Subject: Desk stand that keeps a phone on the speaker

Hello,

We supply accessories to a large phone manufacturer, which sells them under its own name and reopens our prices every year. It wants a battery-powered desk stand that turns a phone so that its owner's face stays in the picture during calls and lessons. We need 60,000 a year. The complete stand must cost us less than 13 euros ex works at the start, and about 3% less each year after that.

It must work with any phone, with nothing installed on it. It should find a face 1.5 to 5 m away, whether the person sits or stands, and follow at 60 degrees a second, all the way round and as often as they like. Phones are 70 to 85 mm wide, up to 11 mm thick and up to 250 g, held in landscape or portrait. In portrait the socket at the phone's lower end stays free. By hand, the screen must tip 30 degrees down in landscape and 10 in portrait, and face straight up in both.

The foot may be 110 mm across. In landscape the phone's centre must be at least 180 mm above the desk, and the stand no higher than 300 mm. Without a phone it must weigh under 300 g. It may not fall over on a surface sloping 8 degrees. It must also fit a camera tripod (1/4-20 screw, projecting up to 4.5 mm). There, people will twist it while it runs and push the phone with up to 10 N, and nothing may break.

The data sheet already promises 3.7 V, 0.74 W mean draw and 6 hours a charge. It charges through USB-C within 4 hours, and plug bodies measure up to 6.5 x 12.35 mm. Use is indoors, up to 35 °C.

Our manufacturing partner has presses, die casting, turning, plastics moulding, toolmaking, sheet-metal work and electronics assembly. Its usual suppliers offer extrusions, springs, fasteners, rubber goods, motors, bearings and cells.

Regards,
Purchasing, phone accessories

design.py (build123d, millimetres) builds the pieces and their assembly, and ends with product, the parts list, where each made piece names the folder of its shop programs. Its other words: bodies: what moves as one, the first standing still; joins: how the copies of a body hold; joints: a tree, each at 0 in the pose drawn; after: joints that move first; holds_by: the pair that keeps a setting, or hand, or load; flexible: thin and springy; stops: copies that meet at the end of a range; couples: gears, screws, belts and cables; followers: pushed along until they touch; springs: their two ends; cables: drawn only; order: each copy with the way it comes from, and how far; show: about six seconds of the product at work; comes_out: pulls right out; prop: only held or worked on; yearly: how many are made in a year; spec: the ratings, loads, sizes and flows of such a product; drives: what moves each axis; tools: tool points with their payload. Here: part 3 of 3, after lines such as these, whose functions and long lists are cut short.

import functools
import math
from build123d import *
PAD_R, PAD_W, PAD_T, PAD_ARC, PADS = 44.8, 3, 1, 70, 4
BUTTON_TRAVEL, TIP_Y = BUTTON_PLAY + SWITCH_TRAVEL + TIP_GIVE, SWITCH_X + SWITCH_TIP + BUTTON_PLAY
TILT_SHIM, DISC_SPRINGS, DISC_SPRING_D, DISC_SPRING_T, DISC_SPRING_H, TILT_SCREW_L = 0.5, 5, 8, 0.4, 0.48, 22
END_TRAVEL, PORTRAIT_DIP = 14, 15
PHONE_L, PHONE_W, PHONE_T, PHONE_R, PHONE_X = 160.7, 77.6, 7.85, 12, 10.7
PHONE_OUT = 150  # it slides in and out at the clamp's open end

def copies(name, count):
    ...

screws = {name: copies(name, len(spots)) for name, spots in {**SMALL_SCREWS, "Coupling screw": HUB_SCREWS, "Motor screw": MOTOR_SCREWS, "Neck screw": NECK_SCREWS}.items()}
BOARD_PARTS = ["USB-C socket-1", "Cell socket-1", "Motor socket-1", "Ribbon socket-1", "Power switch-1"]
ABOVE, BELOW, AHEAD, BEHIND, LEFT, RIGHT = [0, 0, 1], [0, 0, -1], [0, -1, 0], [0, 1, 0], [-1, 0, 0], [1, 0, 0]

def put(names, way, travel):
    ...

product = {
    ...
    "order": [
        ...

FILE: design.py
        {"group": "carrier", "steps": [{"put": ["Motor carrier-1"]}, put(["Pan bearing outer ring-1", "Pan bearing inner ring-1"], ABOVE, 15)]},
        put("@carrier", ABOVE, 15), put("Drive coupling-1", ABOVE, 10), put(screws["Coupling screw"], ABOVE, 12),
        put("Motor frame-1", ABOVE, 12), put(screws["Frame screw"], ABOVE, 50),
        put(["Pan motor-1", "Pan motor cover-1", "Pan motor shaft-1"], ABOVE, 50), put(screws["Motor screw"], ABOVE, 45),
        put("Cell pad-1", ABOVE, 45), put("Cell-1", ABOVE, 45), put("Cell pad-2", ABOVE, 5),
        {"group": "board", "steps": [{"put": ["Main board-1"]}, put(BOARD_PARTS[:-1], LEFT, 10), put(["Power switch-1", "Power switch plunger-1"], LEFT, 10)]},
        put("@board", LEFT, 35), put(screws["Board screw"], LEFT, 35), put(["Cell plug-1", "Motor plug-1"], LEFT, 30),
        {"group": "neck", "steps": [{"put": ["Neck-1"]}, put("Neck cover-1", BEHIND, 25), put("Top cap-1", BELOW, 10), put(screws["Neck screw"], BELOW, 22)]},
        {"group": "camera", "steps": [{"put": ["Camera rocker-1"]}, put("Camera module-1", BEHIND, 10), put("Camera back-1", BEHIND, 8), put(screws["Camera screw"], BEHIND, 10),
                                      put("Friction ring-1", LEFT, 5), put("Friction ring-2", RIGHT, 5)]},
        {"group": "button", "steps": [{"put": ["Button-1"]}, put("Button tip-1", BEHIND, 6), put("Button spring-1", BEHIND, 12)]},
        {"group": "panel", "steps": [{"put": ["Front panel-1"]}, put("@camera", BEHIND, 14), put("@button", BEHIND, 15), put("Light guide-1", BEHIND, 15), put("Camera retainer-1", BEHIND, 10), put(screws["Retainer screw"], BEHIND, 12)]},
        {"group": "shell", "steps": [{"put": ["Column shell-1"]}, put("@neck", ABOVE, 10), put(screws["Cap screw"], BELOW, 90)]},
        put("@shell", ABOVE, 85), put(screws["Carrier screw"], BELOW, 20),
        put("@panel", AHEAD, 25),  # first its ribbon, and then the socket's slide lock, are pushed straight home through the open window
        {"group": "foot", "steps": [{"put": ["Foot stud-1"]}, put("Foot-1", BELOW, 12), put(copies("Foot pad", PADS), BELOW, 5)]},  # the foot is shot round the stud in the mould
        put("@foot", BELOW, 10),
        {"group": "roll joint", "steps": [{"put": ["Knuckle-1"]}, put("Roll insert-1", AHEAD, 10), put("Friction washer-1", LEFT, 12), put("Friction washer-2", RIGHT, 12),
                                          put("Clamp cover-1", AHEAD, 8), put("Roll shim-1", AHEAD, 10), put("Roll wave washer-1", AHEAD, 10), put("Roll washer-1", AHEAD, 10), put("Roll screw-1", AHEAD, 16)]},
        *[{"group": f"jaw {k}", "steps": [{"put": [f"Jaw-{k}"]}, put(f"Jaw pad-{k}", RIGHT, 25)]} for k in (1, 2)],  # a pad is shot onto its jaw in the mould
        {"group": "end jaw", "steps": [{"put": ["End jaw-1"]}, put("End pad-1", LEFT, 10), put("End jaw brake-1", AHEAD, 5)]},  # likewise
        *[{"group": f"spring {k}", "steps": [{"put": [f"Spring guide screw-{k}"]}, put(f"Jaw spring-{k}", way, 65)]} for k, way in ((1, BELOW), (2, ABOVE))],
        {"group": "clamp", "steps": [{"put": ["Clamp body-1"]}, put("Back pad-1", AHEAD, 5), put("Pinion-1", BEHIND, 8), put("@jaw 1", BEHIND, 30), put("@jaw 2", BEHIND, 30),
                                     put("@end jaw", BEHIND, 30), put("@roll joint", BEHIND, 12), put(screws["Clamp screw"], BEHIND, 14),
                                     put("@spring 1", ABOVE, 70), put("@spring 2", BELOW, 70)]},  # the springs go in free, and are pressed as their screws go home
        {"group": "tilt screw", "steps": [{"put": ["Tilt screw-1"]}, *[put(disc, LEFT, 25) for disc in copies("Tilt disc spring", DISC_SPRINGS)[::-1]], put("Tilt shim-1", LEFT, 25)]},  # the close shim keeps the discs on
        put("@clamp", AHEAD, 45), put("Tilt locknut-1", LEFT, 10), put("@tilt screw", RIGHT, 30),
        put(["Phone-1", "Phone screen-1"], LEFT, PHONE_OUT),
    ],
    "show": [
        {"move": {"jaws": 8, "end jaw": -PHONE_X}, "seconds": 0.6}, {"move": {"jaws": 0, "button": BUTTON_TRAVEL}, "seconds": 0.5}, {"light": True, "seconds": 0.3},
        {"move": {"button": 0, "tilt": 15, "camera aim": 12, "pan": 70}, "seconds": 1.2}, {"move": {"pan": -20}, "seconds": 1.4},
        {"move": {"roll": 90, "pan": 40}, "seconds": 1.1}, {"move": {"tilt": -PORTRAIT_DIP, "camera aim": -10}, "seconds": 0.6},
        {"move": {"roll": 0, "tilt": 0, "camera aim": 0, "pan": 0}, "seconds": 1.1}, {"move": {"end jaw": 0}, "seconds": 0.3},
    ],
    "spec": {"grams": 237, "volts": 3.7, "watts": 0.74, "run_hours": 6, "mates": [["Tripod nut-1", "1/4-20"]]},
}
